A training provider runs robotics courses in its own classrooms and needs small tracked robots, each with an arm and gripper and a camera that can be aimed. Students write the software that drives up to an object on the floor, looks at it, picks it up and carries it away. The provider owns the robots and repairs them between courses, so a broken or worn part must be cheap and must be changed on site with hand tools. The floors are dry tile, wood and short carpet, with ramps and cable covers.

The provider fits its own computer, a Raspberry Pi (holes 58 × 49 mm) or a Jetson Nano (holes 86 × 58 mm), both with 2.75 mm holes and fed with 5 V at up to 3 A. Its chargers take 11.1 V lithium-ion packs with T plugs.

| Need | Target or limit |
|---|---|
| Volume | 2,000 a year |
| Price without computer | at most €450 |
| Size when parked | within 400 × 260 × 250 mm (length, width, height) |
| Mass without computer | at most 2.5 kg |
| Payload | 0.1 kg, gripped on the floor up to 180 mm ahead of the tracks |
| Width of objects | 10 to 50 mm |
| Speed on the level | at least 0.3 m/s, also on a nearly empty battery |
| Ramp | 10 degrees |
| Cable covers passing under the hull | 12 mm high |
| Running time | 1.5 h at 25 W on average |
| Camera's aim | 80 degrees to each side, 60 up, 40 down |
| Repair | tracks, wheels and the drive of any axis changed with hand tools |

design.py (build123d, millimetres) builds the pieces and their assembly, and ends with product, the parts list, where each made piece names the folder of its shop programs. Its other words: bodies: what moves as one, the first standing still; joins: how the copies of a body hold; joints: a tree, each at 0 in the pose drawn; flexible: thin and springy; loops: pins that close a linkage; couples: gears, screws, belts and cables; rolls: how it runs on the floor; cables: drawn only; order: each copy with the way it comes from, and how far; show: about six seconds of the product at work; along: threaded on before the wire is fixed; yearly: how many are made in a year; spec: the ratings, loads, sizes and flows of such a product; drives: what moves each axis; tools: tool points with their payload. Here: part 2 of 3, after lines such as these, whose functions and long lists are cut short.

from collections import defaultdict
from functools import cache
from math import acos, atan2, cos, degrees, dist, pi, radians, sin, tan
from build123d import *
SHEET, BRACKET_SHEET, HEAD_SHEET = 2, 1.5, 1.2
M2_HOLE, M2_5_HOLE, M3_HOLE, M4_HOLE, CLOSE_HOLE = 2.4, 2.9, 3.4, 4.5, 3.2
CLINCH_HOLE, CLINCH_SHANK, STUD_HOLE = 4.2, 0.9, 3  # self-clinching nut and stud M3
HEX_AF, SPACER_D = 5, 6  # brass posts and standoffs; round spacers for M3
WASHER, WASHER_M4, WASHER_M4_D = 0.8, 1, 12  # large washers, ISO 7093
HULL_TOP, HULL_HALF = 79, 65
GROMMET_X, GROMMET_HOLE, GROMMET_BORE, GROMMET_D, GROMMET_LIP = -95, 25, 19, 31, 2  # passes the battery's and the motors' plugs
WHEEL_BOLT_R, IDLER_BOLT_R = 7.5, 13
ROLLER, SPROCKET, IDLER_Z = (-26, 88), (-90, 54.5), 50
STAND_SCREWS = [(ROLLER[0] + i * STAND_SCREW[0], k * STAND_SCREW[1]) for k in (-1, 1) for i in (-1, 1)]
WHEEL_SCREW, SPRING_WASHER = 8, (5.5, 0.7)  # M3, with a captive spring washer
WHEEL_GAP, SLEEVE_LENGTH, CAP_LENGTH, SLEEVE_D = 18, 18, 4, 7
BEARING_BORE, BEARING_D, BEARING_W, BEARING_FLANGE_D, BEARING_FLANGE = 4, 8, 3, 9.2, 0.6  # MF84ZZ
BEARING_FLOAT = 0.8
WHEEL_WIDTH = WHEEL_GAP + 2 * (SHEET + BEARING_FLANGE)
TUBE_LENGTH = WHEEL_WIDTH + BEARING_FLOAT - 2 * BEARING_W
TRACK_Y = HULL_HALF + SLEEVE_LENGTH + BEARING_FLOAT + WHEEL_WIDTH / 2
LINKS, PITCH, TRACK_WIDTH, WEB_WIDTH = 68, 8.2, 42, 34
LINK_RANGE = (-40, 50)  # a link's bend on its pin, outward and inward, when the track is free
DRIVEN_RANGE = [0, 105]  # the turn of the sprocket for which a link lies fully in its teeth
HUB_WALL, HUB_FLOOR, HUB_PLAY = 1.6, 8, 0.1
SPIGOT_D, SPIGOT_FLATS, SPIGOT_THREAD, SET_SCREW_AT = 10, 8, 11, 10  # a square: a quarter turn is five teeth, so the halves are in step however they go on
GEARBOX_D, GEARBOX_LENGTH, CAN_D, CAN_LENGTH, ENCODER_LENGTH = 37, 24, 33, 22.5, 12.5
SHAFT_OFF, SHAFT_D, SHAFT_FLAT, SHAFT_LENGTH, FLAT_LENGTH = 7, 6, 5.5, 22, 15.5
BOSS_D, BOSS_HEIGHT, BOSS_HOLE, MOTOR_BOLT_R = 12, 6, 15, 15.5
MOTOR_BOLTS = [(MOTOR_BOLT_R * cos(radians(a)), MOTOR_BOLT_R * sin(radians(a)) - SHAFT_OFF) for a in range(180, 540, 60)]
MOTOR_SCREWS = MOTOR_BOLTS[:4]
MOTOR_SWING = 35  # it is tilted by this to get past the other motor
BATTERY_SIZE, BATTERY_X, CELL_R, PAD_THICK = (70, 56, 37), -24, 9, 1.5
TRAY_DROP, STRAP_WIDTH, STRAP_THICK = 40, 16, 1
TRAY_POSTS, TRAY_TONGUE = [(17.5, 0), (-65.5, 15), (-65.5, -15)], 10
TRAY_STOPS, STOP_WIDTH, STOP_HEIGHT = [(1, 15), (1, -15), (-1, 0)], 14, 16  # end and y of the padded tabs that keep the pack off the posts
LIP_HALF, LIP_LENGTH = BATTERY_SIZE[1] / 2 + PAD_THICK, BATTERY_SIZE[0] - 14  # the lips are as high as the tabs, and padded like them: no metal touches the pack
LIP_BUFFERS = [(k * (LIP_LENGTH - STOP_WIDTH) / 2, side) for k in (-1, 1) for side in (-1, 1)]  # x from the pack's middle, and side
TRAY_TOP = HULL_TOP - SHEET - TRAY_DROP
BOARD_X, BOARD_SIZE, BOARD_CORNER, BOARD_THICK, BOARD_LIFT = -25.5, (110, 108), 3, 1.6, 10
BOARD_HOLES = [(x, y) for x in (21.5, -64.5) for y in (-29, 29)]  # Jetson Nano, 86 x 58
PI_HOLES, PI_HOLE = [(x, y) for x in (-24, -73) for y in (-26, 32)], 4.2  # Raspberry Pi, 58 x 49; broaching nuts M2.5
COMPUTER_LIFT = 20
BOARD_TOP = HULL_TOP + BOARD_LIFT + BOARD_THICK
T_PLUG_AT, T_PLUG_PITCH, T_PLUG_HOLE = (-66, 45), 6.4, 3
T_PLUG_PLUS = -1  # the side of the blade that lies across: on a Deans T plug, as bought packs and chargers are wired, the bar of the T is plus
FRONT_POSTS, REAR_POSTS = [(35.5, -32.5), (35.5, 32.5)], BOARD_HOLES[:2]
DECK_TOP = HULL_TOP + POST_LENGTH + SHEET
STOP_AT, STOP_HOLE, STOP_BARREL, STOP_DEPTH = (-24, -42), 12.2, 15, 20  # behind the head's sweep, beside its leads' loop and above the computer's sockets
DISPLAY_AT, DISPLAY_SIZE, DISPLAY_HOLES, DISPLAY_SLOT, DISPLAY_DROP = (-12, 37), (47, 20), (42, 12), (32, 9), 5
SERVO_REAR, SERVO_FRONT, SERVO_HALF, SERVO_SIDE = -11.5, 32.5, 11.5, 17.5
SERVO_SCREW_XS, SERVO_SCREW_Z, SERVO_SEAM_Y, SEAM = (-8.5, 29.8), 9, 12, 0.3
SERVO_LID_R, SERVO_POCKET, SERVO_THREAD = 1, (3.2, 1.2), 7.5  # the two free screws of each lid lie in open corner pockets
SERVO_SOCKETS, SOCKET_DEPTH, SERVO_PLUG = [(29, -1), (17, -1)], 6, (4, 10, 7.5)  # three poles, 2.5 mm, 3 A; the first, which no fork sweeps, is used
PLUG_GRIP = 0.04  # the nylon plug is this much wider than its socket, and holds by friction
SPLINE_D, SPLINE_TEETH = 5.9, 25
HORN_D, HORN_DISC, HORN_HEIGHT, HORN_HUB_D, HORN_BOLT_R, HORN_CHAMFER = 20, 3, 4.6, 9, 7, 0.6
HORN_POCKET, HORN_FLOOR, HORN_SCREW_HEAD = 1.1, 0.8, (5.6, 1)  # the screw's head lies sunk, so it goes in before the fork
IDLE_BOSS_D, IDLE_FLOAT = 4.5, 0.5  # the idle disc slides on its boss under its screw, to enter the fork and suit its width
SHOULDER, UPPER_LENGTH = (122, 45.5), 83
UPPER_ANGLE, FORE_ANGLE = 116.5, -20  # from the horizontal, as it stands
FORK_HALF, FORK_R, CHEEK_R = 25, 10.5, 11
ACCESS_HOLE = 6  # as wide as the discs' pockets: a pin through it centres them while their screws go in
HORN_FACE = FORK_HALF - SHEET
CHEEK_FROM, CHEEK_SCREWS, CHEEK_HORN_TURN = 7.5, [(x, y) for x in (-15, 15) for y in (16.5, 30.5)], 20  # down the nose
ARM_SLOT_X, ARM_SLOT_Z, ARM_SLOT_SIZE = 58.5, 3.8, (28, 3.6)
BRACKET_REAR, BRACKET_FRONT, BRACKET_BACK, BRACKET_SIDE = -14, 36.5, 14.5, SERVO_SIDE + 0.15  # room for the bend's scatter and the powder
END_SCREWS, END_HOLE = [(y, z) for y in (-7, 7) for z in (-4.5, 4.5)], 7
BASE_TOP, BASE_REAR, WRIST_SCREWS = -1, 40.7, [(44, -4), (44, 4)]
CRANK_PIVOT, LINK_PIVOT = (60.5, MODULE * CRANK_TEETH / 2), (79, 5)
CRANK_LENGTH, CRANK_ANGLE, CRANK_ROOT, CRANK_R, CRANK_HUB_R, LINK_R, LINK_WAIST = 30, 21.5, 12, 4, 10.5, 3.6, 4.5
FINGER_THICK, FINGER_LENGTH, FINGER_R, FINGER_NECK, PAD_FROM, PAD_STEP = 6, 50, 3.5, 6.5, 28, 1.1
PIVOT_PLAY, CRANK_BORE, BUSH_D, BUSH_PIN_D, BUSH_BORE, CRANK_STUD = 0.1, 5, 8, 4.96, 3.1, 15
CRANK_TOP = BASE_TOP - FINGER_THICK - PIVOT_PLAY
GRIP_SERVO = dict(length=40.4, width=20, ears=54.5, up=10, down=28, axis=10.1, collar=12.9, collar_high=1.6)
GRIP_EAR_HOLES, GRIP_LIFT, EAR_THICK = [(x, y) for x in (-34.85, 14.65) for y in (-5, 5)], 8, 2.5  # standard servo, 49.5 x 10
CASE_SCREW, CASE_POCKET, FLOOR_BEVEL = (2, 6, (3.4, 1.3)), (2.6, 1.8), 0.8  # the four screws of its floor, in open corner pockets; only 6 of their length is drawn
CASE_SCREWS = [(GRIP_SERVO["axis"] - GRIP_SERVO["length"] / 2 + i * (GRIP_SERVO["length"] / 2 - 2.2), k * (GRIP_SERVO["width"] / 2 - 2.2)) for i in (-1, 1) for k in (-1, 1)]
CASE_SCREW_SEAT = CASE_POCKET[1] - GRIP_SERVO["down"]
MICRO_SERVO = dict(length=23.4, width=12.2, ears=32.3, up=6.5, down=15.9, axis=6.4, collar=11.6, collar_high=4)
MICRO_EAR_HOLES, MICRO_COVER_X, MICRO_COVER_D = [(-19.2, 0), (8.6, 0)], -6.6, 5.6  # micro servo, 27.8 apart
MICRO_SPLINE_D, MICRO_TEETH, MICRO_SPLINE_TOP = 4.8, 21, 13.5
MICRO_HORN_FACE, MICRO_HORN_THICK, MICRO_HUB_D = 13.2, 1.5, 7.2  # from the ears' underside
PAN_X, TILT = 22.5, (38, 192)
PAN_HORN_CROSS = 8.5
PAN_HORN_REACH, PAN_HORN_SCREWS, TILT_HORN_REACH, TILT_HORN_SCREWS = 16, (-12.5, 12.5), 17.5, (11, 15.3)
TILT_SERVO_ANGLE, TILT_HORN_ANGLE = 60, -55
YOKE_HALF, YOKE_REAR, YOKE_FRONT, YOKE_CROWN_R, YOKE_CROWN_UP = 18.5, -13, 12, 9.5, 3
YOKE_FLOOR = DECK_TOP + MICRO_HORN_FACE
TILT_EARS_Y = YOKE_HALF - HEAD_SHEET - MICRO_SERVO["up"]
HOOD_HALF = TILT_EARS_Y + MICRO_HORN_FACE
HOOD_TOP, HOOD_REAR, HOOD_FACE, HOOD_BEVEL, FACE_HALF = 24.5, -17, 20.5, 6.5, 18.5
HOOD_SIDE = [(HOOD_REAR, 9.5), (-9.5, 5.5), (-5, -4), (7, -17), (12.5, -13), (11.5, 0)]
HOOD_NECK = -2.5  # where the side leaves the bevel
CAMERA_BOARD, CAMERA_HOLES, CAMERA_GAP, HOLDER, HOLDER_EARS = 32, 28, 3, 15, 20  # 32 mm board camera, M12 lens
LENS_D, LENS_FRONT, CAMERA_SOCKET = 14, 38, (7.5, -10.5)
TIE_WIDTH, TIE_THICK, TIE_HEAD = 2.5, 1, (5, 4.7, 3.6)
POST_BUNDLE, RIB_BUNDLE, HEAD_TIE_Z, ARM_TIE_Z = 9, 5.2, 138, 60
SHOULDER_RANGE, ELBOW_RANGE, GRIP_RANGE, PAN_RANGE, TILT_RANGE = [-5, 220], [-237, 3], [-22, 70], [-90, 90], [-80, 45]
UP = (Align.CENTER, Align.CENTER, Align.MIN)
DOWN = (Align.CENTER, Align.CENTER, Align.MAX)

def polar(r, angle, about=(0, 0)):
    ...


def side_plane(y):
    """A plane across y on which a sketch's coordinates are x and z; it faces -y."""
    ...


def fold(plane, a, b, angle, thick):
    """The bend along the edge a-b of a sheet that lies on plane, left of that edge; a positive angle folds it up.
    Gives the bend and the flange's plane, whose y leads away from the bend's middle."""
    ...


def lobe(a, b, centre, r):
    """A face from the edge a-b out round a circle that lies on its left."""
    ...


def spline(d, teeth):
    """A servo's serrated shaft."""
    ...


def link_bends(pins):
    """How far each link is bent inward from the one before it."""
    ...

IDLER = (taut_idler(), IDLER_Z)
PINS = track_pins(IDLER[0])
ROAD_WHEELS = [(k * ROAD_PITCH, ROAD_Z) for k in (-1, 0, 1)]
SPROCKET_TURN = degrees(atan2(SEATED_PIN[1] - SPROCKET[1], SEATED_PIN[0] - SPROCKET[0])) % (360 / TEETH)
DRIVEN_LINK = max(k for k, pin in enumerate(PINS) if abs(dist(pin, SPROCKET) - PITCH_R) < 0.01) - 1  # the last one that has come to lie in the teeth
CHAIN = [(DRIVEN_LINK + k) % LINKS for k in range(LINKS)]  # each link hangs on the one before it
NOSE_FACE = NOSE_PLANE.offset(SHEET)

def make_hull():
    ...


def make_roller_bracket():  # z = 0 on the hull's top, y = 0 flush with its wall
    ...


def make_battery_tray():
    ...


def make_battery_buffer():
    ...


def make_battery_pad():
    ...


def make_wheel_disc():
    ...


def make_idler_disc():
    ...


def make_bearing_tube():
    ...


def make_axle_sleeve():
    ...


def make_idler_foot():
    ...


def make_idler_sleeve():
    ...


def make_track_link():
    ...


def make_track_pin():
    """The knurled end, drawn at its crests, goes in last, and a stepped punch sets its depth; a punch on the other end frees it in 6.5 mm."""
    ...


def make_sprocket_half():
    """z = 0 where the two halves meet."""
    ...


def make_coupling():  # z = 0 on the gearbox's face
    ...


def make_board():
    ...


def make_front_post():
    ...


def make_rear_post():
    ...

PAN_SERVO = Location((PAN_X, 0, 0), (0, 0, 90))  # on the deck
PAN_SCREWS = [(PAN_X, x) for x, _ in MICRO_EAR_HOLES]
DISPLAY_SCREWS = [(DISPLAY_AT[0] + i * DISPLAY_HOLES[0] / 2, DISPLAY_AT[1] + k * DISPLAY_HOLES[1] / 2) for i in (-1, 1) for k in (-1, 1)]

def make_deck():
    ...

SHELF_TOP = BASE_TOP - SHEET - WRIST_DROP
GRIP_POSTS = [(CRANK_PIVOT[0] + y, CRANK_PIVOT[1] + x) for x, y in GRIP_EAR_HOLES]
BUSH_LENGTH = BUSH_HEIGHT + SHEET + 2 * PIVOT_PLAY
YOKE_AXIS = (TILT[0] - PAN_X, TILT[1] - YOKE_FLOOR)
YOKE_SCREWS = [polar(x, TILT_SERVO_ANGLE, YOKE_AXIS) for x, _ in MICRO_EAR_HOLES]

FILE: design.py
@cache
def make_yoke():
    """z = 0 on its floor, at the pan axis."""
    t = HEAD_SHEET
    floor, half = Plane.XY.offset(-t), YOKE_HALF - 2 * t
    with BuildPart() as yoke:
        with BuildSketch(floor):
            with Locations((YOKE_REAR, 0)):
                Rectangle(YOKE_FRONT - YOKE_REAR, 2 * half, align=(Align.MIN, Align.CENTER))
            Circle(MICRO_HUB_D / 2 + 0.15, mode=Mode.SUBTRACT)
            with Locations(*[(0, y) for y in PAN_HORN_SCREWS]):
                Circle(1.1, mode=Mode.SUBTRACT)
        extrude(amount=t)
        for side in (-1, 1):
            add(fold(floor, *[(x, side * half) for x in (YOKE_REAR, YOKE_FRONT)[::-side]], 90, t)[0])
            with BuildSketch(side_plane(side * (YOKE_HALF - t / 2))):
                add(lobe((YOKE_REAR, t), (YOKE_FRONT, t), (YOKE_AXIS[0], YOKE_AXIS[1] + YOKE_CROWN_UP), YOKE_CROWN_R))
                with Locations(YOKE_AXIS):
                    Circle((MICRO_SERVO["collar"] + 0.4 if side < 0 else M3_HOLE) / 2, mode=Mode.SUBTRACT)
                if side < 0:
                    with Locations(polar(MICRO_COVER_X, TILT_SERVO_ANGLE, YOKE_AXIS)):
                        Circle(MICRO_COVER_D / 2 + 0.2, mode=Mode.SUBTRACT)
                    with Locations(*YOKE_SCREWS):
                        Circle(1.1, mode=Mode.SUBTRACT)
            extrude(amount=t / 2, both=True)
    return yoke.part


HOOD_SCREWS = [polar(r, TILT_HORN_ANGLE) for r in TILT_HORN_SCREWS]


@cache
def make_hood():
    """About the tilt axis. The roof falls to the face and to both sides over bevels of 45 degrees."""
    t = HEAD_SHEET
    setback = 2 * t * tan(radians(22.5))
    slope = HOOD_BEVEL * 2 ** 0.5 - 2 * setback  # the flat of a bevel
    roof, half, front = Plane.XY.offset(HOOD_TOP - t), HOOD_HALF - HOOD_BEVEL - setback, HOOD_FACE - HOOD_BEVEL - setback
    eaves, corner = HOOD_TOP - HOOD_BEVEL - setback, front - t
    with BuildPart() as hood:
        with BuildSketch(roof):
            with Locations((HOOD_REAR, 0)):
                Rectangle(front - HOOD_REAR, 2 * half, align=(Align.MIN, Align.CENTER))
        extrude(amount=t)
        bend, bevel = fold(roof, (front, -half), (front, half), -45, t)
        add(bend)
        with BuildSketch(bevel):
            Polygon((-half, 0), (half, 0), (FACE_HALF, slope), (-FACE_HALF, slope), align=None)
        extrude(amount=t)
        add(fold(bevel, (FACE_HALF, slope), (-FACE_HALF, slope), -45, t)[0])
        with BuildSketch(Plane.YZ.offset(HOOD_FACE - t)) as face:
            with Locations((0, eaves)):
                Rectangle(2 * FACE_HALF, eaves + FACE_HALF, align=(Align.CENTER, Align.MAX))
            fillet(face.vertices().group_by(Axis.Y)[0], 3)
            RectangleRounded(HOLDER + 1, HOLDER + 1, 1, mode=Mode.SUBTRACT)
            SlotCenterToCenter(HOLDER_EARS, 5.5, mode=Mode.SUBTRACT)
            with GridLocations(CAMERA_HOLES, CAMERA_HOLES, 2, 2):
                Circle(1.1, mode=Mode.SUBTRACT)
        extrude(amount=t)
        for side in (-1, 1):
            bend, bevel = fold(roof, *[(x, side * half) for x in (HOOD_REAR, corner)[::-side]], -45, t)
            add(bend)
            middle = (HOOD_REAR + corner) / 2
            top, low = [sorted((side * (x - middle), y) for x in (HOOD_REAR, end)) for end, y in ((corner, 0), (HOOD_NECK, slope))]
            with BuildSketch(bevel):
                Polygon(*top, *reversed(low), align=None)
            extrude(amount=t)
            add(fold(bevel, *reversed(low), -45, t)[0])
            with BuildSketch(side_plane(side * (HOOD_HALF - t / 2))) as cheek:
                Polygon((HOOD_REAR, eaves), *HOOD_SIDE, (HOOD_NECK, eaves), align=None)
                fillet([v for v in cheek.vertices() if v.Y < eaves - 1], 2)
                Circle(((MICRO_HUB_D if side < 0 else SPACER_D) + 0.3) / 2, mode=Mode.SUBTRACT)
                if side < 0:
                    with Locations(*HOOD_SCREWS):
                        Circle(1.1, mode=Mode.SUBTRACT)
            extrude(amount=t / 2, both=True)
    return hood.part


# ---------------------------------------------------------------- bought pieces

@cache
def make_screw(d, length, head=None):
    """Pan head with a cross recess, ISO 7045 unless head (diameter, height) is given."""
    across, high = head or {2: (4, 1.6), 2.5: (5, 2.1), 3: (5.6, 2.4), 4: (8, 3.1)}[d]
    with BuildPart() as screw:
        Cylinder(across / 2, high, align=UP)
        fillet(screw.edges().group_by(Axis.Z)[-1], 0.55 * high)
        with Locations((0, 0, high), Location((0, 0, high), (0, 0, 90))):
            Box(0.5 * across, 0.12 * across, 0.6 * high, align=DOWN, mode=Mode.SUBTRACT)
        Cylinder(d / 2, length, align=DOWN)
    return screw.part


@cache
def make_wheel_screw():
    """z = 0 under its spring washer, which is drawn pressed flat."""
    across, thick = SPRING_WASHER
    with BuildPart() as screw:
        Cylinder(across / 2, thick, align=UP)
        chamfer(screw.edges().group_by(Axis.Z)[-1], thick / 2)
        with Locations((across / 2, 0, 0)):
            Box(across - 3.2, 0.4, thick, align=UP, mode=Mode.SUBTRACT)  # the split
        with Locations((0, 0, thick)):
            add(make_screw(3, WHEEL_SCREW))
    return screw.part


@cache
def make_set_screw():
    with BuildPart() as screw:
        Cylinder(1.5, 4, align=DOWN)
        chamfer(screw.edges().group_by(Axis.Z)[0], 0.35)
        with BuildSketch():
            RegularPolygon(0.75, 6, major_radius=False)
        extrude(amount=-1.5, mode=Mode.SUBTRACT)
    return screw.part


@cache
def make_nut(d, lock=False):
    flats, high, whole = {2: (4, 1.6, 1.6), 3: (5.5, 2.4, 4), 4: (7, 3.2, 5), 12: (14, 2, 2)}[d]
    with BuildPart() as nut:
        with BuildSketch():
            RegularPolygon(flats / 2, 6, major_radius=False)
        extrude(amount=high)
        if lock:
            Cylinder(0.47 * flats, whole, align=UP)
            fillet(nut.edges().group_by(Axis.Z)[-1], 0.5)
        Cylinder(d / 2, whole, align=UP, mode=Mode.SUBTRACT)
    return nut.part


@cache
def make_clinch_nut():
    with BuildPart() as nut:
        Cylinder(3.15, 1.5, align=UP)
        Cylinder(CLINCH_HOLE / 2, CLINCH_SHANK, align=DOWN)
        Cylinder(1.5, 4, mode=Mode.SUBTRACT)
    return nut.part


@cache
def make_board_nut():
    """z = 0 on the board's underside, the body along z. Its knurled shank cuts into the board, and is drawn 0.1 over the hole"""
    with BuildPart() as nut:
        Cylinder(2.8, 1.5, align=UP)
        Cylinder(PI_HOLE / 2 + 0.05, 1.5, align=DOWN)
        Cylinder(1.25, 4, mode=Mode.SUBTRACT)
    return nut.part


@cache
def make_clinch_stud():
    """z = 0 on its head, which lies flush in the sheet."""
    with BuildPart() as stud:
        Cylinder(STUD_HOLE / 2, CRANK_STUD, align=UP)
        chamfer(stud.edges().group_by(Axis.Z)[-1], 0.35)
    return stud.part


@cache
def make_grommet():
    """z = 0 on the hull's top."""
    with BuildPart() as grommet:
        with Locations((0, 0, GROMMET_LIP / 2), (0, 0, -SHEET - GROMMET_LIP / 2)):
            Cylinder(GROMMET_D / 2, GROMMET_LIP)
        fillet(grommet.edges(), 0.4 * GROMMET_LIP)
        Cylinder(GROMMET_HOLE / 2, SHEET, align=DOWN)
        Cylinder(GROMMET_BORE / 2, 4 * (SHEET + GROMMET_LIP), mode=Mode.SUBTRACT)
    return grommet.part


@cache
def make_cable_tie(bundle):
    """Drawn shut about y, its head toward -x and -z, and its tail cut off."""
    r, (long, _, high) = bundle / 2, TIE_HEAD
    with BuildPart() as tie:
        with Locations((-r - TIE_THICK / 2, 0, -r - high / 2)):
            Box(*TIE_HEAD)
            fillet(tie.edges().filter_by(Axis.Z), long / 5)
            fillet(tie.faces().sort_by(Axis.Z)[0].edges(), TIE_THICK / 3)
            Box(2 * TIE_THICK, TIE_WIDTH + 0.6, high, mode=Mode.SUBTRACT)
            Box(TIE_THICK, TIE_WIDTH, high)
        with BuildSketch(Plane.XZ):
            for reach, mode in ((r + TIE_THICK, Mode.ADD), (r, Mode.SUBTRACT)):
                Circle(reach, mode=mode)
                Rectangle(reach, reach, align=Align.MAX, mode=mode)
        extrude(amount=TIE_WIDTH / 2, both=True)
    return tie.part


@cache
def make_sleeve(bore, d, length):
    """A bought spacer or washer."""
    with BuildPart() as sleeve:
        Cylinder(d / 2, length, align=UP)
        Cylinder(bore / 2, length, align=UP, mode=Mode.SUBTRACT)
    return sleeve.part


@cache
def make_standoff(d, length, stud=0):
    with BuildPart() as standoff:
        with BuildSketch():
            RegularPolygon((4 if d == 2 else HEX_AF) / 2, 6, major_radius=False, rotation=30)
        extrude(amount=length)
        Cylinder(d / 2, length - 4 * bool(stud), align=UP, mode=Mode.SUBTRACT)
        if stud:
            with Locations((0, 0, length)):
                Cylinder(d / 2, stud, align=UP)
    return standoff.part


@cache
def make_bearing_outer():
    """With its shields; the flange's inner face lies on z = 0."""
    with BuildPart() as ring:
        Cylinder(BEARING_FLANGE_D / 2, BEARING_FLANGE, align=UP)
        Cylinder(BEARING_D / 2, BEARING_W - BEARING_FLANGE, align=DOWN)
        Cylinder(2.8, 2 * BEARING_W, mode=Mode.SUBTRACT)
        with Locations((0, 0, BEARING_FLANGE), (0, 0, BEARING_FLANGE - BEARING_W)):
            Cylinder(3.65, 0.5, mode=Mode.SUBTRACT)
    return ring.part


@cache
def make_bearing_inner():
    with BuildPart() as ring:
        with Locations((0, 0, BEARING_FLANGE)):
            Cylinder(2.77, BEARING_W, align=DOWN)
            Cylinder(BEARING_BORE / 2, BEARING_W, align=DOWN, mode=Mode.SUBTRACT)
    return ring.part


MOTOR_END = -GEARBOX_LENGTH - CAN_LENGTH


@cache
def make_motor():
    with BuildPart() as motor:
        with Locations((0, -SHAFT_OFF, 0)):
            Cylinder(GEARBOX_D / 2, GEARBOX_LENGTH, align=DOWN)
            Cylinder(CAN_D / 2, -MOTOR_END, align=DOWN)
            with Locations((0, 0, MOTOR_END)):
                Cylinder(5, 2, align=DOWN)  # rear bearing
                with Locations((0, 0, -2)):
                    Cylinder(CAN_D / 2 - 1, 1.6, align=DOWN)  # encoder board
                    Cylinder(7, ENCODER_LENGTH - 2, align=DOWN)  # magnet ring
                    with Locations((-11, 0, 0), (11, 0, 0)):
                        Box(5, 15, 7, align=DOWN)  # six-pole socket; Hall sensors
        Cylinder(BOSS_D / 2, BOSS_HEIGHT, align=UP)
        Cylinder(SHAFT_D / 2 + 0.02, 2 * BOSS_HEIGHT, mode=Mode.SUBTRACT)
        with Locations(*MOTOR_BOLTS):
            Cylinder(1.5, 4, align=DOWN, mode=Mode.SUBTRACT)
    return motor.part


@cache
def make_motor_shaft():
    with BuildPart() as shaft:
        with Locations((0, 0, SHAFT_LENGTH)):
            Cylinder(SHAFT_D / 2 - 0.01, SHAFT_LENGTH + BOSS_HEIGHT - 0.1, align=DOWN)
        chamfer(shaft.edges().group_by(Axis.Z)[-1], 0.4)
        with Locations((0, SHAFT_FLAT, SHAFT_LENGTH)):
            Box(SHAFT_D, SHAFT_D, FLAT_LENGTH, align=DOWN, mode=Mode.SUBTRACT)
    return shaft.part


@cache
def make_battery():
    length, width, high = BATTERY_SIZE
    with BuildPart() as pack:
        with BuildSketch(Plane.YZ):
            with Locations((0, high / 2)):
                RectangleRounded(width, high, CELL_R)
        extrude(amount=length / 2, both=True)
        fillet(pack.faces().filter_by(Axis.X).edges(), 1.5)
    return pack.part


@cache
def make_strap():
    """Round the tray and the battery; z = 0 under the tray."""
    half, high, lip = BATTERY_SIZE[1] / 2, SHEET + PAD_THICK + BATTERY_SIZE[2], 2 * SHEET + STOP_HEIGHT
    side = [(LIP_HALF + SHEET, 0), (LIP_HALF + SHEET, lip), (half, high - CELL_R)]
    with BuildPart() as strap:
        with BuildSketch(Plane.YZ) as loop:
            Polygon(*side, *[(-y, z) for y, z in reversed(side)], align=None)
            fillet(loop.vertices().group_by(Axis.Y)[0], 2 * SHEET)
            with Locations((0, high - CELL_R)):
                SlotOverall(2 * half, 2 * CELL_R)
            inside = loop.sketch_local
            offset(amount=STRAP_THICK)
            add(inside, mode=Mode.SUBTRACT)
        extrude(amount=STRAP_WIDTH / 2, both=True)
    return strap.part


@cache
def make_t_plug():
    """The battery's T plug, soldered into the board; z = 0 on the board."""
    with BuildPart() as plug:
        with BuildSketch():
            RectangleRounded(8, 13.5, 1)
            with GridLocations(8, 0, 2, 1):
                Circle(0.9, mode=Mode.SUBTRACT)  # waist between the poles
        extrude(amount=12)
        with GridLocations(0, T_PLUG_PITCH, 1, 2):
            Cylinder(1.4, BOARD_THICK + 1.5, align=DOWN)
    return plug.part


@cache
def make_t_plug_blades():
    with BuildPart() as blades:
        with Locations((0, T_PLUG_PLUS * T_PLUG_PITCH / 2, 12)):
            Box(4, 1.5, 7, align=UP)
        with Locations((0, -T_PLUG_PLUS * T_PLUG_PITCH / 2, 12)):
            Box(1.5, 4, 7, align=UP)
    return blades.part


@cache
def make_display():
    """z = 0 on its board's upper face."""
    with BuildPart() as display:
        with BuildSketch():
            RectangleRounded(*DISPLAY_SIZE, 2)
            with GridLocations(*DISPLAY_HOLES, 2, 2):
                Circle(1.1, mode=Mode.SUBTRACT)
        extrude(amount=-BOARD_THICK)
        Box(30, 11.5, 3, align=UP)  # glass
        with Locations((10, 0, -BOARD_THICK)):
            Box(6, 10, 4.5, align=DOWN)  # four-pole socket
    return display.part


@cache
def make_stop_button():
    """z = 0 under its bezel."""
    with BuildPart() as button:
        Cylinder(7.5, 2, align=UP)
        Cylinder(5.5, 7, align=UP)  # cap
        fillet(button.edges().group_by(Axis.Z)[-1], 1)
        Cylinder(6, STOP_BARREL, align=DOWN)  # M12 x 0.75
        with Locations((0, -3, -STOP_BARREL), (0, 3, -STOP_BARREL)):
            Box(2.5, 0.8, STOP_DEPTH - STOP_BARREL, align=DOWN)  # solder tags
    return button.part


@cache
def make_camera():
    """z = 0 on its board's front; the lens looks along z."""
    front = LENS_FRONT - HOOD_FACE + HEAD_SHEET + CAMERA_GAP
    with BuildPart() as camera:
        with BuildSketch():
            RectangleRounded(CAMERA_BOARD, CAMERA_BOARD, 1.5)
            with GridLocations(CAMERA_HOLES, CAMERA_HOLES, 2, 2):
                Circle(1.1, mode=Mode.SUBTRACT)
        extrude(amount=-BOARD_THICK)
        with BuildSketch():
            RectangleRounded(HOLDER, HOLDER, 1)
            SlotCenterToCenter(HOLDER_EARS, 4.5)
            with GridLocations(HOLDER_EARS, 0, 2, 1):
                Circle(0.8, mode=Mode.SUBTRACT)
        extrude(amount=6.5)
        Cylinder(LENS_D / 2, front - 9, align=UP)  # holder
        Cylinder(6, front, align=UP)  # M12
        with Locations((0, 0, front)):
            Cylinder(LENS_D / 2, 7.5, align=DOWN)
        chamfer(camera.edges().group_by(Axis.Z)[-1], 0.6)
        with Locations((0, 0, front)):
            Cylinder(5.6, 0.6, align=DOWN, mode=Mode.SUBTRACT)  # inside the bezel
            Cone(2.2, 5.2, 1.8, align=DOWN, mode=Mode.SUBTRACT)
        with Locations((0, 0, front - 4)):
            Sphere(3)  # front glass
        with Locations((*CAMERA_SOCKET, -BOARD_THICK)):
            Box(7, 4, 3, align=DOWN)  # USB socket
    return camera.part


SPLINE_TOP = HORN_HEIGHT - HORN_POCKET - HORN_FLOOR  # above a horn's hub end
IDLE_BOSS_END = HORN_FACE - HORN_POCKET - IDLE_FLOAT + 0.05


def plug_section(grip=0):
    """A bus plug, keyed by a rib."""
    thick, wide, _ = SERVO_PLUG
    with BuildSketch(mode=Mode.PRIVATE) as face:
        Rectangle(thick, wide + grip)
        with Locations((-thick / 2, 0)):
            Rectangle(thick / 3, wide / 5)
    return face.sketch


@cache
def make_servo_plug():
    """z = 0 on its socket's floor."""
    with BuildPart() as plug:
        extrude(plug_section(PLUG_GRIP), SERVO_PLUG[2])
    return plug.part


@cache
def make_arm_servo():
    """The shaft is on the right, the idle boss and both sockets on the left."""
    with BuildPart() as case:
        with BuildSketch(side_plane(0)):
            with Locations(((SERVO_REAR + SERVO_FRONT) / 2, 0)):
                RectangleRounded(SERVO_FRONT - SERVO_REAR, 2 * SERVO_HALF, 1.5)
        extrude(amount=SERVO_SIDE, both=True)
        fillet(case.faces().filter_by(Axis.Y).edges(), SERVO_LID_R)
        with BuildSketch(side_plane(-SERVO_SEAM_Y), side_plane(SERVO_SEAM_Y)):  # seams of its two lids
            with Locations(((SERVO_REAR + SERVO_FRONT) / 2, 0)):
                Rectangle(SERVO_FRONT - SERVO_REAR + 1, 2 * SERVO_HALF + 1)
                RectangleRounded(SERVO_FRONT - SERVO_REAR - 2 * SEAM, 2 * (SERVO_HALF - SEAM), 1.5 - SEAM, mode=Mode.SUBTRACT)
        extrude(amount=SEAM / 2, both=True, mode=Mode.SUBTRACT)
        for side in (-1, 1):
            with Locations(Plane((0, side * SERVO_SIDE, 0), (1, 0, 0), (0, side, 0))):
                with Locations(*[(x, k * SERVO_SCREW_Z) for x in SERVO_SCREW_XS for k in (-1, 1)]):
                    Cylinder(1, SERVO_THREAD, align=DOWN, mode=Mode.SUBTRACT)  # M2
                with Locations(*[(x, side * SERVO_SCREW_Z) for x in SERVO_SCREW_XS]):
                    Cylinder(*SERVO_POCKET, align=DOWN, mode=Mode.SUBTRACT)
                if side < 0:
                    Cylinder(SPLINE_D / 2 + 0.05, 4.2, align=DOWN, mode=Mode.SUBTRACT)
                else:
                    Cylinder(HORN_HUB_D / 2, HORN_FACE - HORN_HEIGHT - SERVO_SIDE - IDLE_FLOAT, align=UP)
                    Cylinder(IDLE_BOSS_D / 2 - 0.04, IDLE_BOSS_END - SERVO_SIDE, align=UP)
                    with Locations((0, 0, IDLE_BOSS_END - SERVO_SIDE)):
                        Cylinder(1.25, 6, align=DOWN, mode=Mode.SUBTRACT)  # M2.5
        with BuildSketch(side_plane(SERVO_SIDE)):
            with Locations(*SERVO_SOCKETS):
                add(plug_section())
        extrude(amount=SOCKET_DEPTH, mode=Mode.SUBTRACT)
    return case.part


@cache
def make_servo_shaft():
    """z = 0 at the end of the horn's hub."""
    with BuildPart() as shaft:
        Cylinder(SPLINE_D / 2, 5, align=DOWN)
        extrude(spline(SPLINE_D, SPLINE_TEETH), SPLINE_TOP)
        with Locations((0, 0, SPLINE_TOP)):
            Cylinder(1.25, 6, align=DOWN, mode=Mode.SUBTRACT)  # M2.5
    return shaft.part


def round_horn(pocket):
    with BuildPart() as horn:
        Cylinder(HORN_HUB_D / 2, HORN_HEIGHT, align=UP)
        with Locations((0, 0, HORN_HEIGHT)):
            Cylinder(HORN_D / 2, HORN_DISC, align=DOWN)
            chamfer(horn.edges().group_by(Axis.Z)[-1], HORN_CHAMFER)  # leads it into the fork
            Cylinder(ACCESS_HOLE / 2, pocket, align=DOWN, mode=Mode.SUBTRACT)
            with PolarLocations(HORN_BOLT_R, 4):
                Cylinder(1.5, HORN_DISC, align=DOWN, mode=Mode.SUBTRACT)  # M3
    return horn.part

@cache
def make_horn():
    with BuildPart() as horn:
        add(round_horn(HORN_POCKET))
        extrude(spline(SPLINE_D, SPLINE_TEETH), SPLINE_TOP, mode=Mode.SUBTRACT)
        Cylinder(1.35, HORN_HEIGHT, align=UP, mode=Mode.SUBTRACT)
    return horn.part


@cache
def make_idle_disc():
    with BuildPart() as horn:
        add(round_horn(HORN_POCKET + IDLE_FLOAT))
        Cylinder(IDLE_BOSS_D / 2, HORN_HEIGHT, align=UP, mode=Mode.SUBTRACT)
    return horn.part


def eared_case(holes, hole_d, length, width, ears, up, down, axis, collar, collar_high):
    """A hobby servo's case: z = 0 under its ears, the shaft on z, the long end toward -x."""
    middle = axis - length / 2
    with BuildPart() as case:
        with BuildSketch(Plane.XY.offset(-down)):
            with Locations((middle, 0)):
                RectangleRounded(length, width, width / 20)
        extrude(amount=up + down)
        with BuildSketch(Plane.XY.offset(0.17 * width - down), Plane.XY.offset(-0.12 * width)):  # seams of floor and lid
            with Locations((middle, 0)):
                Rectangle(length + 1, width + 1)
                RectangleRounded(length - 0.5, width - 0.5, width / 20, mode=Mode.SUBTRACT)
        extrude(amount=0.3, mode=Mode.SUBTRACT)
        with BuildSketch():
            with Locations((middle, 0)):
                RectangleRounded(ears, width, width / 12)
            with Locations(*holes):
                Circle(hole_d / 2, mode=Mode.SUBTRACT)
        extrude(amount=EAR_THICK)
        Cylinder(collar / 2, up + collar_high, align=UP)
    return case.part


GRIP_EARS = BASE_TOP + GRIP_LIFT + EAR_THICK  # in the forearm's frame
GRIP_HUB = GRIP_EARS - CRANK_TOP - HORN_HEIGHT  # from the ears to the horn's hub


@cache
def make_gripper_servo():
    length, floor = GRIP_SERVO["length"], -GRIP_SERVO["down"]
    with BuildPart() as case:
        add(eared_case(GRIP_EAR_HOLES, 4, **GRIP_SERVO))
        chamfer(case.edges().group_by(Axis.Z)[0], FLOOR_BEVEL)
        with Locations(*[(x, y, CASE_SCREW_SEAT) for x, y in CASE_SCREWS]):
            Cylinder(*CASE_POCKET, align=DOWN, mode=Mode.SUBTRACT)
            Cylinder(1, CASE_SCREW[1] + 1, align=UP, mode=Mode.SUBTRACT)  # M2
        with Locations((0, 0, GRIP_HUB - 5.1)):
            Cylinder(SPLINE_D / 2 + 0.05, 6, align=UP, mode=Mode.SUBTRACT)
        with Locations((GRIP_SERVO["axis"] - length / 2, 0, floor)):
            with Locations((11, 0)):
                Box(6, 9, 0.6, align=UP, mode=Mode.SUBTRACT)
            with Locations((-9, 0)):
                Cylinder(0.9, 0.3, align=UP, mode=Mode.SUBTRACT)
            with Locations((-length / 2, 0, 1.2)):  # the floor's spare lead outlet
                Box(3, 7, 3, align=UP)
                with Locations((-1.5, 0, 0.8)):
                    Box(2, 5, 1.4, align=UP, mode=Mode.SUBTRACT)
    return case.part


@cache
def make_micro_servo():
    top = MICRO_SERVO["up"] + MICRO_SERVO["collar_high"]
    with BuildPart() as case:
        add(eared_case(MICRO_EAR_HOLES, 2.2, **MICRO_SERVO))
        with Locations((MICRO_COVER_X, 0)):
            Cylinder(MICRO_COVER_D / 2, top, align=UP)
        with Locations((0, 0, top)):
            Cylinder(MICRO_SPLINE_D / 2 + 0.05, 3.1, align=DOWN, mode=Mode.SUBTRACT)
    return case.part


@cache
def make_micro_shaft():
    top = MICRO_SERVO["up"] + MICRO_SERVO["collar_high"]
    with BuildPart() as shaft:
        with Locations((0, 0, top - 3)):
            Cylinder(MICRO_SPLINE_D / 2, 3.5, align=UP)
        extrude(spline(MICRO_SPLINE_D, MICRO_TEETH).moved(Pos(Z=MICRO_SPLINE_TOP)), -2.5)
        with Locations((0, 0, MICRO_SPLINE_TOP)):
            Cylinder(1, 4, align=DOWN, mode=Mode.SUBTRACT)  # M2
    return shaft.part


def micro_horn(reach, ways, screws, holes, cross=0):
    """In its servo's coordinates; the arms lie along x."""
    with BuildPart() as horn:
        with BuildSketch(Plane.XY.offset(MICRO_HORN_FACE)):
            Circle(MICRO_HUB_D / 2 + 0.2)
            for way in ways:
                add(lobe((0, way * 2.9), (0, -way * 2.9), (way * (reach - 2.2), 0), 2.2))
            if cross:
                SlotOverall(2 * cross, 4, rotation=90)
                with Locations((0, 2 - cross), (0, cross - 2)):
                    Circle(0.5, mode=Mode.SUBTRACT)
            for d, spots in ((2.1, screws), (1, holes)):
                with Locations(*[(x, 0) for x in spots]):
                    Circle(d / 2, mode=Mode.SUBTRACT)
        extrude(amount=MICRO_HORN_THICK)
        with Locations((0, 0, MICRO_SPLINE_TOP)):
            Cylinder(MICRO_HUB_D / 2, 2.5, align=DOWN)
            Cylinder(1.1, 4, mode=Mode.SUBTRACT)
        extrude(spline(MICRO_SPLINE_D, MICRO_TEETH).moved(Pos(Z=MICRO_SPLINE_TOP)), -2.5, mode=Mode.SUBTRACT)
    return horn.part


@cache
def make_pan_horn():
    return micro_horn(PAN_HORN_REACH, (-1, 1), PAN_HORN_SCREWS, (-9, -6, 6, 9), PAN_HORN_CROSS)


@cache
def make_tilt_horn():
    return micro_horn(TILT_HORN_REACH, (1,), TILT_HORN_SCREWS, (5.3, 8))


# ---------------------------------------------------------------- where each copy goes, in the order of assembly

X, Y, Z = Vector(1, 0, 0), Vector(0, 1, 0), Vector(0, 0, 1)
SIDES, SMALL_WHEELS = {"right": -1, "left": 1}, ("rear wheel", "middle wheel", "front wheel", "top roller")
ELBOW = polar(UPPER_LENGTH, UPPER_ANGLE, SHOULDER)
UPPER = Pos(SHOULDER[0], 0, SHOULDER[1]) * Rot(0, -UPPER_ANGLE, 0)
FORE = Pos(ELBOW[0], 0, ELBOW[1]) * Rot(0, -FORE_ANGLE, 0)
NOSE = Location(NOSE_FACE)
HOOD = Pos(TILT[0], 0, TILT[1])
TILT_CASE = HOOD * Pos(Y=-TILT_EARS_Y) * Rot(90, 0, TILT_SERVO_ANGLE)
places, bodies, joins, joints, loops, order = defaultdict(list), defaultdict(list), [], [], [], []


def facing(point, z_dir, x_dir=None):
    return Location(Plane(origin=point, x_dir=x_dir, z_dir=z_dir))


def across(point, y, side, angle=0):
    """At (x, z) and y, with its z to that side and its x at angle above the horizontal."""
    return facing((point[0], y, point[1]), Y * side, Vector(cos(radians(angle)), 0, sin(radians(angle))))


def way_of(place, local=Z):
    return [round(v, 4) for v in (place * Pos(local)).position - place.position]


def copy_of(piece, body, place):
    places[piece].append(place)
    bodies[body].append(f"{piece}-{len(places[piece])}")
    return bodies[body][-1]


def put(steps, piece, body, spots, way=Z, travel=30):
    """Copies of a piece, in one step; way is the side that they come from, in their own coordinates."""
    names = [copy_of(piece, body, place) for place in spots]
    steps.append({"put": names, "from": way_of(spots[0], way), "travel": travel})
    return names


def put_unit(steps, parts, **how):
    """The fixed and the moving part of a bought unit."""
    names = [copy_of(*part) for part in parts]
    steps.append({"put": names, **how})
    return names


def put_group(steps, name, group, **how):
    steps += [{"group": name, "steps": group}, {"put": ["@" + name], **how}]


def hinge(name, on, moves, place, axis, **more):
    joints.append({"name": name, "type": "hinge", "on": on, "moves": moves, "at": list(place.position), "axis": way_of(place, axis), **more})


def level(spots, z, way=1):
    return [facing((x, y, z), Z * way, X) for x, y in spots]


def fit_motor(name, side):
    wall = side * (HULL_HALF - SHEET)
    case, spin = across(SPROCKET, wall, side, 90 + 90 * side), across(SPROCKET, wall, side, SPROCKET_TURN)
    swing = {"at": [SPROCKET[0], wall + side * 8, SPROCKET[1] - SHAFT_OFF - GEARBOX_D / 2], "axis": [side, 0, 0], "angle": MOTOR_SWING}
    back = polar(14, -MOTOR_SWING)
    motor = put_unit(order, [("Gear motor", "hull", case), ("Gear motor shaft", f"{name} sprocket", spin)], turn=swing, path=[[0, -side * back[0], back[1]], [0, 0, -90]])
    put(order, "Screw M3x5", "hull", [case * Pos(x, y, SHEET) for x, y in MOTOR_SCREWS])
    put(order, "Coupling", f"{name} sprocket", [spin], travel=40)
    put(order, "Set screw", f"{name} sprocket", [spin * facing((0, SHAFT_FLAT - SHAFT_D / 2 + 4, SET_SCREW_AT), Y)], travel=10)
    middle = spin * Pos(0, 0, TRACK_Y - HULL_HALF + SHEET)
    put(order, "Sprocket half", f"{name} sprocket", [middle * Rot(180, 0, 0)], -Z, 45)
    put(order, "Sprocket half", f"{name} sprocket", [middle])
    put(order, "Large washer M4", f"{name} sprocket", [middle * Pos(0, 0, HUB_FLOOR)])
    put(order, "Screw M4x10", f"{name} sprocket", [middle * Pos(0, 0, HUB_FLOOR + WASHER_M4)])
    hinge(f"{name} track", "hull", f"{name} sprocket", middle, Z * side)
    return motor


def tie(steps, piece, body, place, onto):
    joins.append([*put_unit(steps, [(piece, body, place)], in_place="tied"), onto, "tie"])


def round_post(at, z, angle):
    """The place of a tie round a hexagon post and the leads that lie beside it, toward angle."""
    return Pos(*polar(POST_BUNDLE / 2 - HEX_AF / 3 ** 0.5, angle, at), z) * Rot(0, 0, angle - 135) * Rot(90, 0, 0)


def fit_roller_brackets():
    put(order, "Roller bracket", "hull", [facing((ROLLER[0], side * HULL_HALF, HULL_TOP), Z, X * side) for side in SIDES.values()])
    put(order, "Screw M3x10", "hull", level(STAND_SCREWS, HULL_TOP + SHEET))
    put(order, "Lock nut M3", "hull", level(STAND_SCREWS, HULL_TOP - SHEET, -1), travel=70)


def fit_wheel(name, side, centre, turn, piece="Wheel disc", bolt_r=WHEEL_BOLT_R, cap=0):
    steps, middle, half = [], across(centre, side * TRACK_Y, side, turn), WHEEL_GAP / 2
    inward = middle * Rot(180, 0, 0)
    bolts = lambda frame, z: [frame * Pos(*polar(bolt_r, a), z) for a in (0, 120, 240)]

    def fit_disc(frame, proud=0):
        plate = put(steps, piece, name, [frame * Pos(0, 0, half)])[0]
        seat = frame * Pos(0, 0, half + SHEET + proud)
        ring = put_unit(steps, [("Bearing outer ring", name, seat), ("Bearing inner ring", "hull", seat)], travel=10, **{"from": way_of(frame)})[0]
        joins.append([ring, plate, "glue"])

    fit_disc(middle)
    put(steps, "Wheel spacer", name, [middle * Rot(0, 0, a) * Pos(bolt_r, 0, -half) for a in (0, 120, 240)], -Z)
    put(steps, "Wheel screw", name, bolts(middle, half + SHEET))
    if cap:
        put(steps, "Idler sleeve", "hull", [middle * Pos(0, 0, WHEEL_WIDTH / 2)])
    put(steps, "Idler axle screw" if cap else "Axle screw", "hull", [middle * Pos(0, 0, WHEEL_WIDTH / 2 + cap)], travel=60)
    put(steps, "Bearing tube", "hull", [middle * Pos(0, 0, -(TUBE_LENGTH + BEARING_FLOAT) / 2)], -Z, 50)
    fit_disc(inward, BEARING_FLOAT)
    steps[-2]["travel"] = steps[-1]["travel"] = 35
    put(steps, "Wheel screw", name, bolts(inward, half + SHEET))
    put(steps, "Idler foot" if cap else "Axle sleeve", "hull", [inward * Pos(0, 0, WHEEL_WIDTH / 2 + BEARING_FLOAT)])
    put_group(order, name, steps, travel=60, **{"from": way_of(middle)})
    inside = across(centre, side * (HULL_HALF - SHEET), -side)
    if cap:
        put(order, "Large washer M4", "hull", [inside], travel=7.5)
    put(order, "Lock nut M4", "hull", [inside * Pos(0, 0, WASHER_M4 if cap else 0)], travel=7)
    hinge(name, "hull", name, middle, Z * side)


def link_place(k, side):
    (x0, z0), (x1, z1) = PINS[k:k + 2]
    return facing((x0, side * TRACK_Y, z0), Vector(z1 - z0, 0, x0 - x1), Vector(x1 - x0, 0, z1 - z0))


def fit_track(name, side):
    """A closed chain. The link that lies in the teeth circles the sprocket's axis, and every other link swings on its neighbour's knuckles."""
    # The track is pinned up on the bench, and only its last pin goes in on the robot; here its links are laid one by one
    treads, bends = [f"{name} tread {k + 1}" for k in range(LINKS)], link_bends(PINS)
    seats = [across(pin, side * TRACK_Y, side) for pin in PINS[:LINKS]]
    links = [put(order, "Track link", tread, [link_place(k, side)], travel=15)[0] for k, tread in enumerate(treads)]
    pins = put_unit(order, [("Track pin", tread, seat) for tread, seat in zip(treads, seats)], travel=45, **{"from": [0, side, 0]})
    joins.extend([pin, link, "press"] for pin, link in zip(pins, links))
    hinge(treads[DRIVEN_LINK], "hull", treads[DRIVEN_LINK], across(SPROCKET, side * TRACK_Y, side), Z * side, range=DRIVEN_RANGE, limp=True)
    for before, k in zip(CHAIN, CHAIN[1:]):
        hinge(treads[k], treads[before], treads[k], seats[k], -Z * side, range=[round(limit - bends[k], 1) for limit in LINK_RANGE], limp=True)
    loops.append({"between": [treads[CHAIN[-1]], treads[DRIVEN_LINK]], "at": list(seats[DRIVEN_LINK].position), "axis": [0, 1, 0]})


def fit_battery():
    steps, floor = [], Pos(BATTERY_X, 0, TRAY_TOP)
    tray = put(steps, "Battery tray", "hull", [Pos(0, 0, TRAY_TOP - SHEET)])
    posts = put(steps, "Standoff M3x40", "hull", level(TRAY_POSTS, TRAY_TOP))
    put(steps, "Screw M3x6", "hull", level(TRAY_POSTS, TRAY_TOP - SHEET, -1))
    pad = put(steps, "Battery pad", "hull", [floor], travel=50)
    walls = [facing((end * (BATTERY_SIZE[0] / 2 + PAD_THICK), y, SHEET + STOP_HEIGHT / 2), -X * end, Y) for end, y in TRAY_STOPS]
    walls += [facing((x, side * LIP_HALF, SHEET + STOP_HEIGHT / 2), -Y * side, X) for x, side in LIP_BUFFERS]
    buffers = [put(steps, "Battery buffer", "hull", [floor * wall], travel=5)[0] for wall in walls]
    pack = put(steps, "Battery", "hull", [floor * Pos(0, 0, PAD_THICK)], travel=50)
    strap = put_unit(steps, [("Battery strap", "hull", floor * Pos(0, 0, -SHEET))], in_place="tied")
    joins.extend([foam, *tray, "glue"] for foam in pad + buffers)
    joins.extend([[*strap, *tray, "tie"], [*strap, *pack, "tie"]])  # the strap shuts by hook and loop, and opens again
    put_group(order, "battery", steps, travel=80, **{"from": [0, 0, -1]})
    put(order, "Screw M3x6", "hull", level(TRAY_POSTS, HULL_TOP))
    tie(order, "Post tie", "hull", ARM_TIE, posts[0])


def servo_link(frame, body, fork, fork_body):
    """A bus servo in its bracket. Its horn and idle disc belong to the fork that it swings in."""
    steps = []
    bracket = put(steps, "Servo bracket", body, [frame])[0]
    nuts = put(steps, "Clinch nut M3", body, [frame * facing((BRACKET_FRONT - BRACKET_SHEET, y, z), -X) for y, z in END_SCREWS], travel=10)
    joins.extend([nut, bracket, "press"] for nut in nuts)
    hub = lambda side: fork * across((0, 0), side * (HORN_FACE - HORN_HEIGHT), side)
    servo = put_unit(steps, [("Arm servo", body, frame), ("Arm servo shaft", fork_body, hub(-1))], travel=30, **{"from": way_of(frame, -Z)})
    for side in (-1, 1):
        put(steps, "Screw M2x8", body, [frame * across((x, SERVO_SCREW_Z), side * (BRACKET_SIDE + BRACKET_SHEET), side) for x in SERVO_SCREW_XS])
        put(steps, "Screw M2x5", body, [frame * across((x, -SERVO_SCREW_Z), side * (SERVO_SIDE - SERVO_POCKET[1]), side) for x in SERVO_SCREW_XS])
    put(steps, "Servo horn", fork_body, [hub(-1)])
    put(steps, "Horn screw", fork_body, [hub(-1) * Pos(0, 0, HORN_HEIGHT - HORN_POCKET)])
    put(steps, "Idle disc", fork_body, [hub(1)])
    put(steps, "Horn screw", body, [frame * across((0, 0), IDLE_BOSS_END, 1)])
    return steps, servo


def screw_fork(steps, fork, body):
    for side in (-1, 1):
        put(steps, "Screw M3x5", body, [fork * across(polar(HORN_BOLT_R, a), side * FORK_HALF, side) for a in range(0, 360, 90)])


def gripper():
    steps, under = [], BASE_TOP - SHEET
    flat = lambda spots, z, way=1: [FORE * place for place in level(spots, z, way)]
    swung = lambda point, side, z: FORE * Pos(point[0], side * point[1], z) * Rot(0, 0, side * CRANK_ANGLE)
    low = CRANK_TOP - SHEET
    idle = [(CRANK_PIVOT[0], -CRANK_PIVOT[1])]
    base = put(steps, "Gripper base", "forearm", flat([(0, 0)], under))
    joins.append([*put(steps, "Clinch stud M3", "forearm", flat(idle, BASE_TOP, -1), -Z), *base, "press"])
    put(steps, "Standoff M3x8", "forearm", flat(GRIP_POSTS, BASE_TOP))
    put(steps, "Screw M3x6", "forearm", flat(GRIP_POSTS, under, -1))
    hub = swung(CRANK_PIVOT, 1, CRANK_TOP + HORN_HEIGHT) * Rot(180, 0, 45)
    case = FORE * facing((*CRANK_PIVOT, GRIP_EARS), -Z, Y)
    servo = put_unit(steps, [("Gripper servo", "forearm", case), ("Gripper servo shaft", "left crank", hub)], travel=30, **{"from": way_of(FORE)})
    put(steps, "Gripper servo screw", "forearm", [case * place for place in level(CASE_SCREWS, CASE_SCREW_SEAT, -1)])  # they come in the servo
    put(steps, "Screw M3x6", "forearm", flat(GRIP_POSTS, GRIP_EARS), travel=40)
    put(steps, "Servo horn", "left crank", [hub])
    put(steps, "Horn screw", "left crank", [hub * Pos(0, 0, HORN_HEIGHT - HORN_POCKET)])
    put(steps, "Crank", "left crank", [swung(CRANK_PIVOT, 1, low)], -Z)
    put(steps, "Screw M3x5", "left crank", [hub * Pos(*polar(HORN_BOLT_R, a), HORN_HEIGHT + SHEET) for a in range(0, 360, 90)])
    put(steps, "Crank bush", "forearm", flat(idle, under, -1))
    put(steps, "Idle crank", "right crank", [swung(CRANK_PIVOT, -1, low)], -Z)
    put(steps, "Large washer M3", "forearm", flat(idle, under - BUSH_LENGTH, -1))
    put(steps, "Lock nut M3", "forearm", flat(idle, under - BUSH_LENGTH - WASHER, -1))
    heel, knee = polar(CRANK_LENGTH, CRANK_ANGLE, CRANK_PIVOT), polar(CRANK_LENGTH, CRANK_ANGLE, LINK_PIVOT)
    for name, side in SIDES.items():  # each pivot's play is set by its lock nut
        mirrored = lambda *points: [(x, side * y) for x, y in points]
        finger, link, top = f"{name} finger", f"{name} link", BASE_TOP + PIVOT_PLAY
        put(steps, "Finger", finger, flat(mirrored(heel), BASE_TOP - FINGER_THICK * (side > 0), side), Z * side)
        put(steps, "Screw M3x14", finger, flat(mirrored(heel), low, -1))
        put(steps, "Lock nut M3", finger, flat(mirrored(heel), top))
        put(steps, "Gripper link", link, [swung(LINK_PIVOT, side, top)])
        put(steps, "Screw M3x10", link, flat(mirrored(LINK_PIVOT), under - PIVOT_PLAY, -1))
        put(steps, "Screw M3x14", link, flat(mirrored(knee), CRANK_TOP, -1))
        put(steps, "Lock nut M3", link, flat(mirrored(LINK_PIVOT, knee), top + SHEET))
        hinge("gripper" if side > 0 else "right crank", "forearm", f"{name} crank", swung(CRANK_PIVOT, side, low + 1), Z, **({"range": GRIP_RANGE} if side > 0 else {}))
        hinge(finger, f"{name} crank", finger, swung(heel, side, low + 1), Z)
        hinge(link, "forearm", link, swung(LINK_PIVOT, side, top), Z)
        loops.append({"between": [link, finger], "at": list(swung(knee, side, top).position), "axis": way_of(FORE)})
    return steps, servo


def fit_arm():
    cheeks, fork = Pos(SHOULDER[0], 0, SHOULDER[1]) * Rot(0, CHEEK_HORN_TURN, 0), UPPER * Pos(UPPER_LENGTH, 0, 0)
    put(order, "Nose bracket", "hull", [NOSE])
    put(order, "Screw M3x10", "hull", [NOSE * Pos(x, y, SHEET) for x, y in CHEEK_SCREWS])
    put(order, "Lock nut M3", "hull", [NOSE * place for place in level(CHEEK_SCREWS, -SHEET, -1)], travel=8)
    upper, shoulder = servo_link(UPPER, "upper arm", cheeks, "hull")
    arm = put(upper, "Upper arm", "upper arm", [UPPER], X)
    put(upper, "Screw M3x5", "upper arm", [UPPER * facing((BRACKET_FRONT + SHEET, y, z), X) for y, z in END_SCREWS], travel=70)
    fore, elbow = servo_link(FORE, "forearm", fork, "upper arm")
    put(fore, "Wrist bracket", "forearm", [FORE], X)
    put(fore, "Screw M3x5", "forearm", [FORE * facing((BRACKET_FRONT + BRACKET_SHEET, y, z), X) for y, z in END_SCREWS])
    put(fore, "Screw M3x16", "forearm", [FORE * place for place in level(WRIST_SCREWS, SHELF_TOP - BRACKET_SHEET, -1)])
    put(fore, "Spacer M3x8", "forearm", [FORE * place for place in level(WRIST_SCREWS, SHELF_TOP)])
    hand, grip = gripper()
    put_group(fore, "gripper", hand, travel=40, **{"from": way_of(FORE)})
    put(fore, "Lock nut M3", "forearm", [FORE * place for place in level(WRIST_SCREWS, BASE_TOP)], travel=45)
    put_group(upper, "forearm", fore, travel=60, **{"from": way_of(UPPER, X)})
    screw_fork(upper, fork, "upper arm")
    put_group(order, "arm", upper, travel=80, **{"from": way_of(NOSE)})
    screw_fork(order, cheeks, "hull")
    for frame, body, (case, _) in ((UPPER, "upper arm", shoulder), (FORE, "forearm", elbow)):
        joins.append([*put(order, "Servo plug", body, [frame * across(SERVO_SOCKETS[0], SERVO_SIDE - SOCKET_DEPTH, 1)]), case, "press"])
    tie(order, "Rib tie", "upper arm", RIB_TIE, *arm)
    hinge("shoulder", "hull", "upper arm", UPPER, Y, range=SHOULDER_RANGE)
    hinge("elbow", "upper arm", "forearm", FORE, Y, range=ELBOW_RANGE)
    return shoulder, elbow, grip


def fit_standoffs():
    put(order, "Standoff M2.5x10 with stud", "hull", level(REAR_POSTS, HULL_TOP))
    put(order, "Standoff M2.5x10", "hull", level(BOARD_HOLES[2:], HULL_TOP))
    posts = put(order, "Front post", "hull", level(FRONT_POSTS, HULL_TOP))
    put(order, "Screw M2.5x6", "hull", level(BOARD_HOLES, HULL_TOP - SHEET, -1), travel=70)
    put(order, "Screw M3x6", "hull", level(FRONT_POSTS, HULL_TOP - SHEET, -1), travel=70)
    return posts


def fit_board():
    steps = []
    board = put(steps, "Expansion board", "hull", [Pos(0, 0, HULL_TOP + BOARD_LIFT)])
    joins.extend([nut, *board, "press"] for nut in put(steps, "Board nut M2.5", "hull", level(PI_HOLES, HULL_TOP + BOARD_LIFT, -1), travel=10))
    plug = put_unit(steps, [(part, "hull", Pos(*T_PLUG_AT, BOARD_TOP)) for part in ("T plug", "T plug blades")], travel=20, **{"from": [0, 0, 1]})
    joins.append([plug[0], *board, "solder"])
    put_group(order, "board", steps, travel=80, **{"from": [0, 0, 1]})
    put(order, "Screw M2.5x6", "hull", level(BOARD_HOLES[2:], BOARD_TOP))
    put(order, "Standoff M2.5x20 with stud", "hull", [place * Rot(0, 0, 30) for place in level(REAR_POSTS, BOARD_TOP)])
    put(order, "Post shim", "hull", level(REAR_POSTS, BOARD_TOP + COMPUTER_LIFT))  # comes out for a Jetson's board
    put(order, "Rear post", "hull", level(REAR_POSTS, BOARD_TOP + COMPUTER_LIFT + BOARD_THICK))


def fit_horn(steps, piece, body, shaft, screws, travel):
    put(steps, piece, body, [shaft], travel=travel)
    put(steps, "Screw M2x5", body, [shaft * Pos(x, 0, MICRO_HORN_FACE + MICRO_HORN_THICK) for x in screws], travel=travel)
    put(steps, "Nut M2", body, [shaft * Pos(x, 0, MICRO_HORN_FACE - HEAD_SHEET) * Rot(180, 0, 30) for x in screws], travel=10)


def fit_head():
    steps, yoke, hood = [], [], []
    under, horn_top = DECK_TOP - SHEET, MICRO_HORN_FACE + MICRO_HORN_THICK
    put(steps, "Deck", "hull", [Pos(0, 0, under)])
    put(steps, "Stop button", "hull", [Pos(*STOP_AT, DECK_TOP)])
    put(steps, "Stop button nut", "hull", level([STOP_AT], under, -1))
    put(steps, "Standoff M2x5", "hull", level(DISPLAY_SCREWS, under, -1))
    put(steps, "Screw M2x4", "hull", level(DISPLAY_SCREWS, DECK_TOP))
    put(steps, "Display", "hull", [Pos(*DISPLAY_AT, under - DISPLAY_DROP)], -Z)
    put(steps, "Screw M2x4", "hull", level(DISPLAY_SCREWS, under - DISPLAY_DROP - BOARD_THICK, -1))
    base = Pos(0, 0, DECK_TOP) * PAN_SERVO
    pan = put_unit(steps, [("Micro servo", "hull", base), ("Micro servo shaft", "yoke", base)], travel=30, **{"from": [0, 0, 1]})
    put(steps, "Screw M2x5", "hull", level(PAN_SCREWS, DECK_TOP + EAR_THICK))
    put(yoke, "Yoke", "yoke", [Pos(PAN_X, 0, YOKE_FLOOR)])
    fit_horn(yoke, "Pan horn", "yoke", base, PAN_HORN_SCREWS, 45)
    put_group(steps, "yoke", yoke, travel=20, **{"from": [0, 0, 1]})
    put(steps, "Screw M2x4", "yoke", [base * Pos(0, 0, horn_top)], travel=45)
    case, arm = TILT_CASE, across(TILT, -TILT_EARS_Y, -1, TILT_HORN_ANGLE)
    ears = lambda z: [case * Pos(x, 0, z) for x, _ in MICRO_EAR_HOLES]
    tilt = put_unit(steps, [("Micro servo", "yoke", case), ("Micro servo shaft", "hood", arm)], path=[[0, 8, 0], [30, 0, 30]])
    put(steps, "Spacer M2x4", "yoke", ears(EAR_THICK), Y, 40)
    put(steps, "Screw M2x10", "yoke", ears(MICRO_SERVO["up"] + HEAD_SHEET))
    put_unit(steps, [("Nut M2", "yoke", place * Rot(180, 0, 30)) for place in ears(0)], path=[[0, 5, 0], way_of(case, 40 * Y)])
    face = lambda x, way=1: [HOOD * facing((x, i * CAMERA_HOLES / 2, k * CAMERA_HOLES / 2), X * way, Y) for i in (-1, 1) for k in (-1, 1)]
    board = HOOD_FACE - HEAD_SHEET - CAMERA_GAP
    put(hood, "Hood", "hood", [HOOD])
    fit_horn(hood, "Tilt horn", "hood", arm, TILT_HORN_SCREWS, 10)
    put(hood, "Screw M2x8", "hood", face(HOOD_FACE))
    put(hood, "Spacer M2x3", "hood", face(board), -Z, 45)
    put(hood, "Camera", "hood", [HOOD * facing((board, 0, 0), X, Y)], -Z, 60)
    put(hood, "Nut M2", "hood", face(board - BOARD_THICK, -1), travel=40)
    put_group(steps, "hood", hood, path=[[0, -2.8, 0], [0, 0, 50]])
    put(steps, "Screw M2x4", "hood", [arm * Pos(0, 0, horn_top)])
    put(steps, "Spacer M3x6", "yoke", [across(TILT, YOKE_HALF, 1)])
    put(steps, "Large washer M3", "yoke", [across(TILT, YOKE_HALF + 6, 1)])
    put(steps, "Screw M3x14", "yoke", [across(TILT, YOKE_HALF + 6 + WASHER, 1)])
    put(steps, "Lock nut M3", "yoke", [across(TILT, YOKE_HALF - HEAD_SHEET, -1)], travel=6)
    put_group(order, "head", steps, travel=40, **{"from": [0, 0, 1]})
    put(order, "Screw M3x6", "hull", level(FRONT_POSTS, DECK_TOP), travel=70)
    put(order, "Screw M2.5x6", "hull", level(REAR_POSTS, DECK_TOP), travel=70)
    hinge("pan", "hull", "yoke", Pos(PAN_X, 0, YOKE_FLOOR), Z, range=PAN_RANGE)
    hinge("tilt", "yoke", "hood", HOOD, Y, range=TILT_RANGE)
    return pan, tilt


HEAD_TIE, ARM_TIE = round_post(FRONT_POSTS[0], HEAD_TIE_Z, -60), round_post(TRAY_POSTS[0], ARM_TIE_Z, 0)
RIB_TIE = UPPER * facing((ARM_SLOT_X, HORN_FACE + ((RIB_BUNDLE / 2) ** 2 - (ARM_SLOT_Z - ARM_SLOT_SIZE[1] / 2) ** 2) ** 0.5, 0), -Y, Z)

# Horns slide onto their splines, and a screw holds each. The axles' nuts are tightened to 1.2 N m.
# A screw that runs in metal and has no lock nut is set with threadlocker, which the joins leave out
put(order, "Hull", "hull", [Pos()])
put(order, "Grommet", "hull", [Pos(GROMMET_X, 0, HULL_TOP)], travel=10)
motors = {name: fit_motor(name, side) for name, side in SIDES.items()}
front_posts = fit_standoffs()
fit_roller_brackets()
shoulder_servo, elbow_servo, gripper_servo = fit_arm()
fit_battery()
for name, side in SIDES.items():
    for wheel, centre, turn in zip(SMALL_WHEELS, ROAD_WHEELS + [ROLLER], (25, 90, 90, 50)):
        fit_wheel(f"{name} {wheel}", side, centre, turn)
    fit_wheel(f"{name} idler", side, IDLER, 60, "Idler disc", IDLER_BOLT_R, CAP_LENGTH)
    fit_track(name, side)
fit_board()
pan_servo, tilt_servo = fit_head()
tie(order, "Post tie", "hull", HEAD_TIE, front_posts[0])

if __name__ == "__main__":
    assembly = Compound(children=[
        *[place * make_hull() for place in places["Hull"]],  # Hull
        *[place * make_roller_bracket() for place in places["Roller bracket"]],  # Roller bracket
        *[place * make_battery_tray() for place in places["Battery tray"]],  # Battery tray
        *[place * make_battery_pad() for place in places["Battery pad"]],  # Battery pad
        *[place * make_battery_buffer() for place in places["Battery buffer"]],  # Battery buffer
        *[place * make_wheel_disc() for place in places["Wheel disc"]],  # Wheel disc
        *[place * make_idler_disc() for place in places["Idler disc"]],  # Idler disc
        *[place * make_bearing_tube() for place in places["Bearing tube"]],  # Bearing tube
        *[place * make_axle_sleeve() for place in places["Axle sleeve"]],  # Axle sleeve
        *[place * make_idler_sleeve() for place in places["Idler sleeve"]],  # Idler sleeve
        *[place * make_idler_foot() for place in places["Idler foot"]],  # Idler foot
        *[place * make_sprocket_half() for place in places["Sprocket half"]],  # Sprocket half
        *[place * make_track_link() for place in places["Track link"]],  # Track link
        *[place * make_track_pin() for place in places["Track pin"]],  # Track pin
        *[place * make_coupling() for place in places["Coupling"]],  # Coupling
        *[place * make_board() for place in places["Expansion board"]],  # Expansion board
        *[place * make_front_post() for place in places["Front post"]],  # Front post
        *[place * make_rear_post() for place in places["Rear post"]],  # Rear post
        *[place * make_deck() for place in places["Deck"]],  # Deck
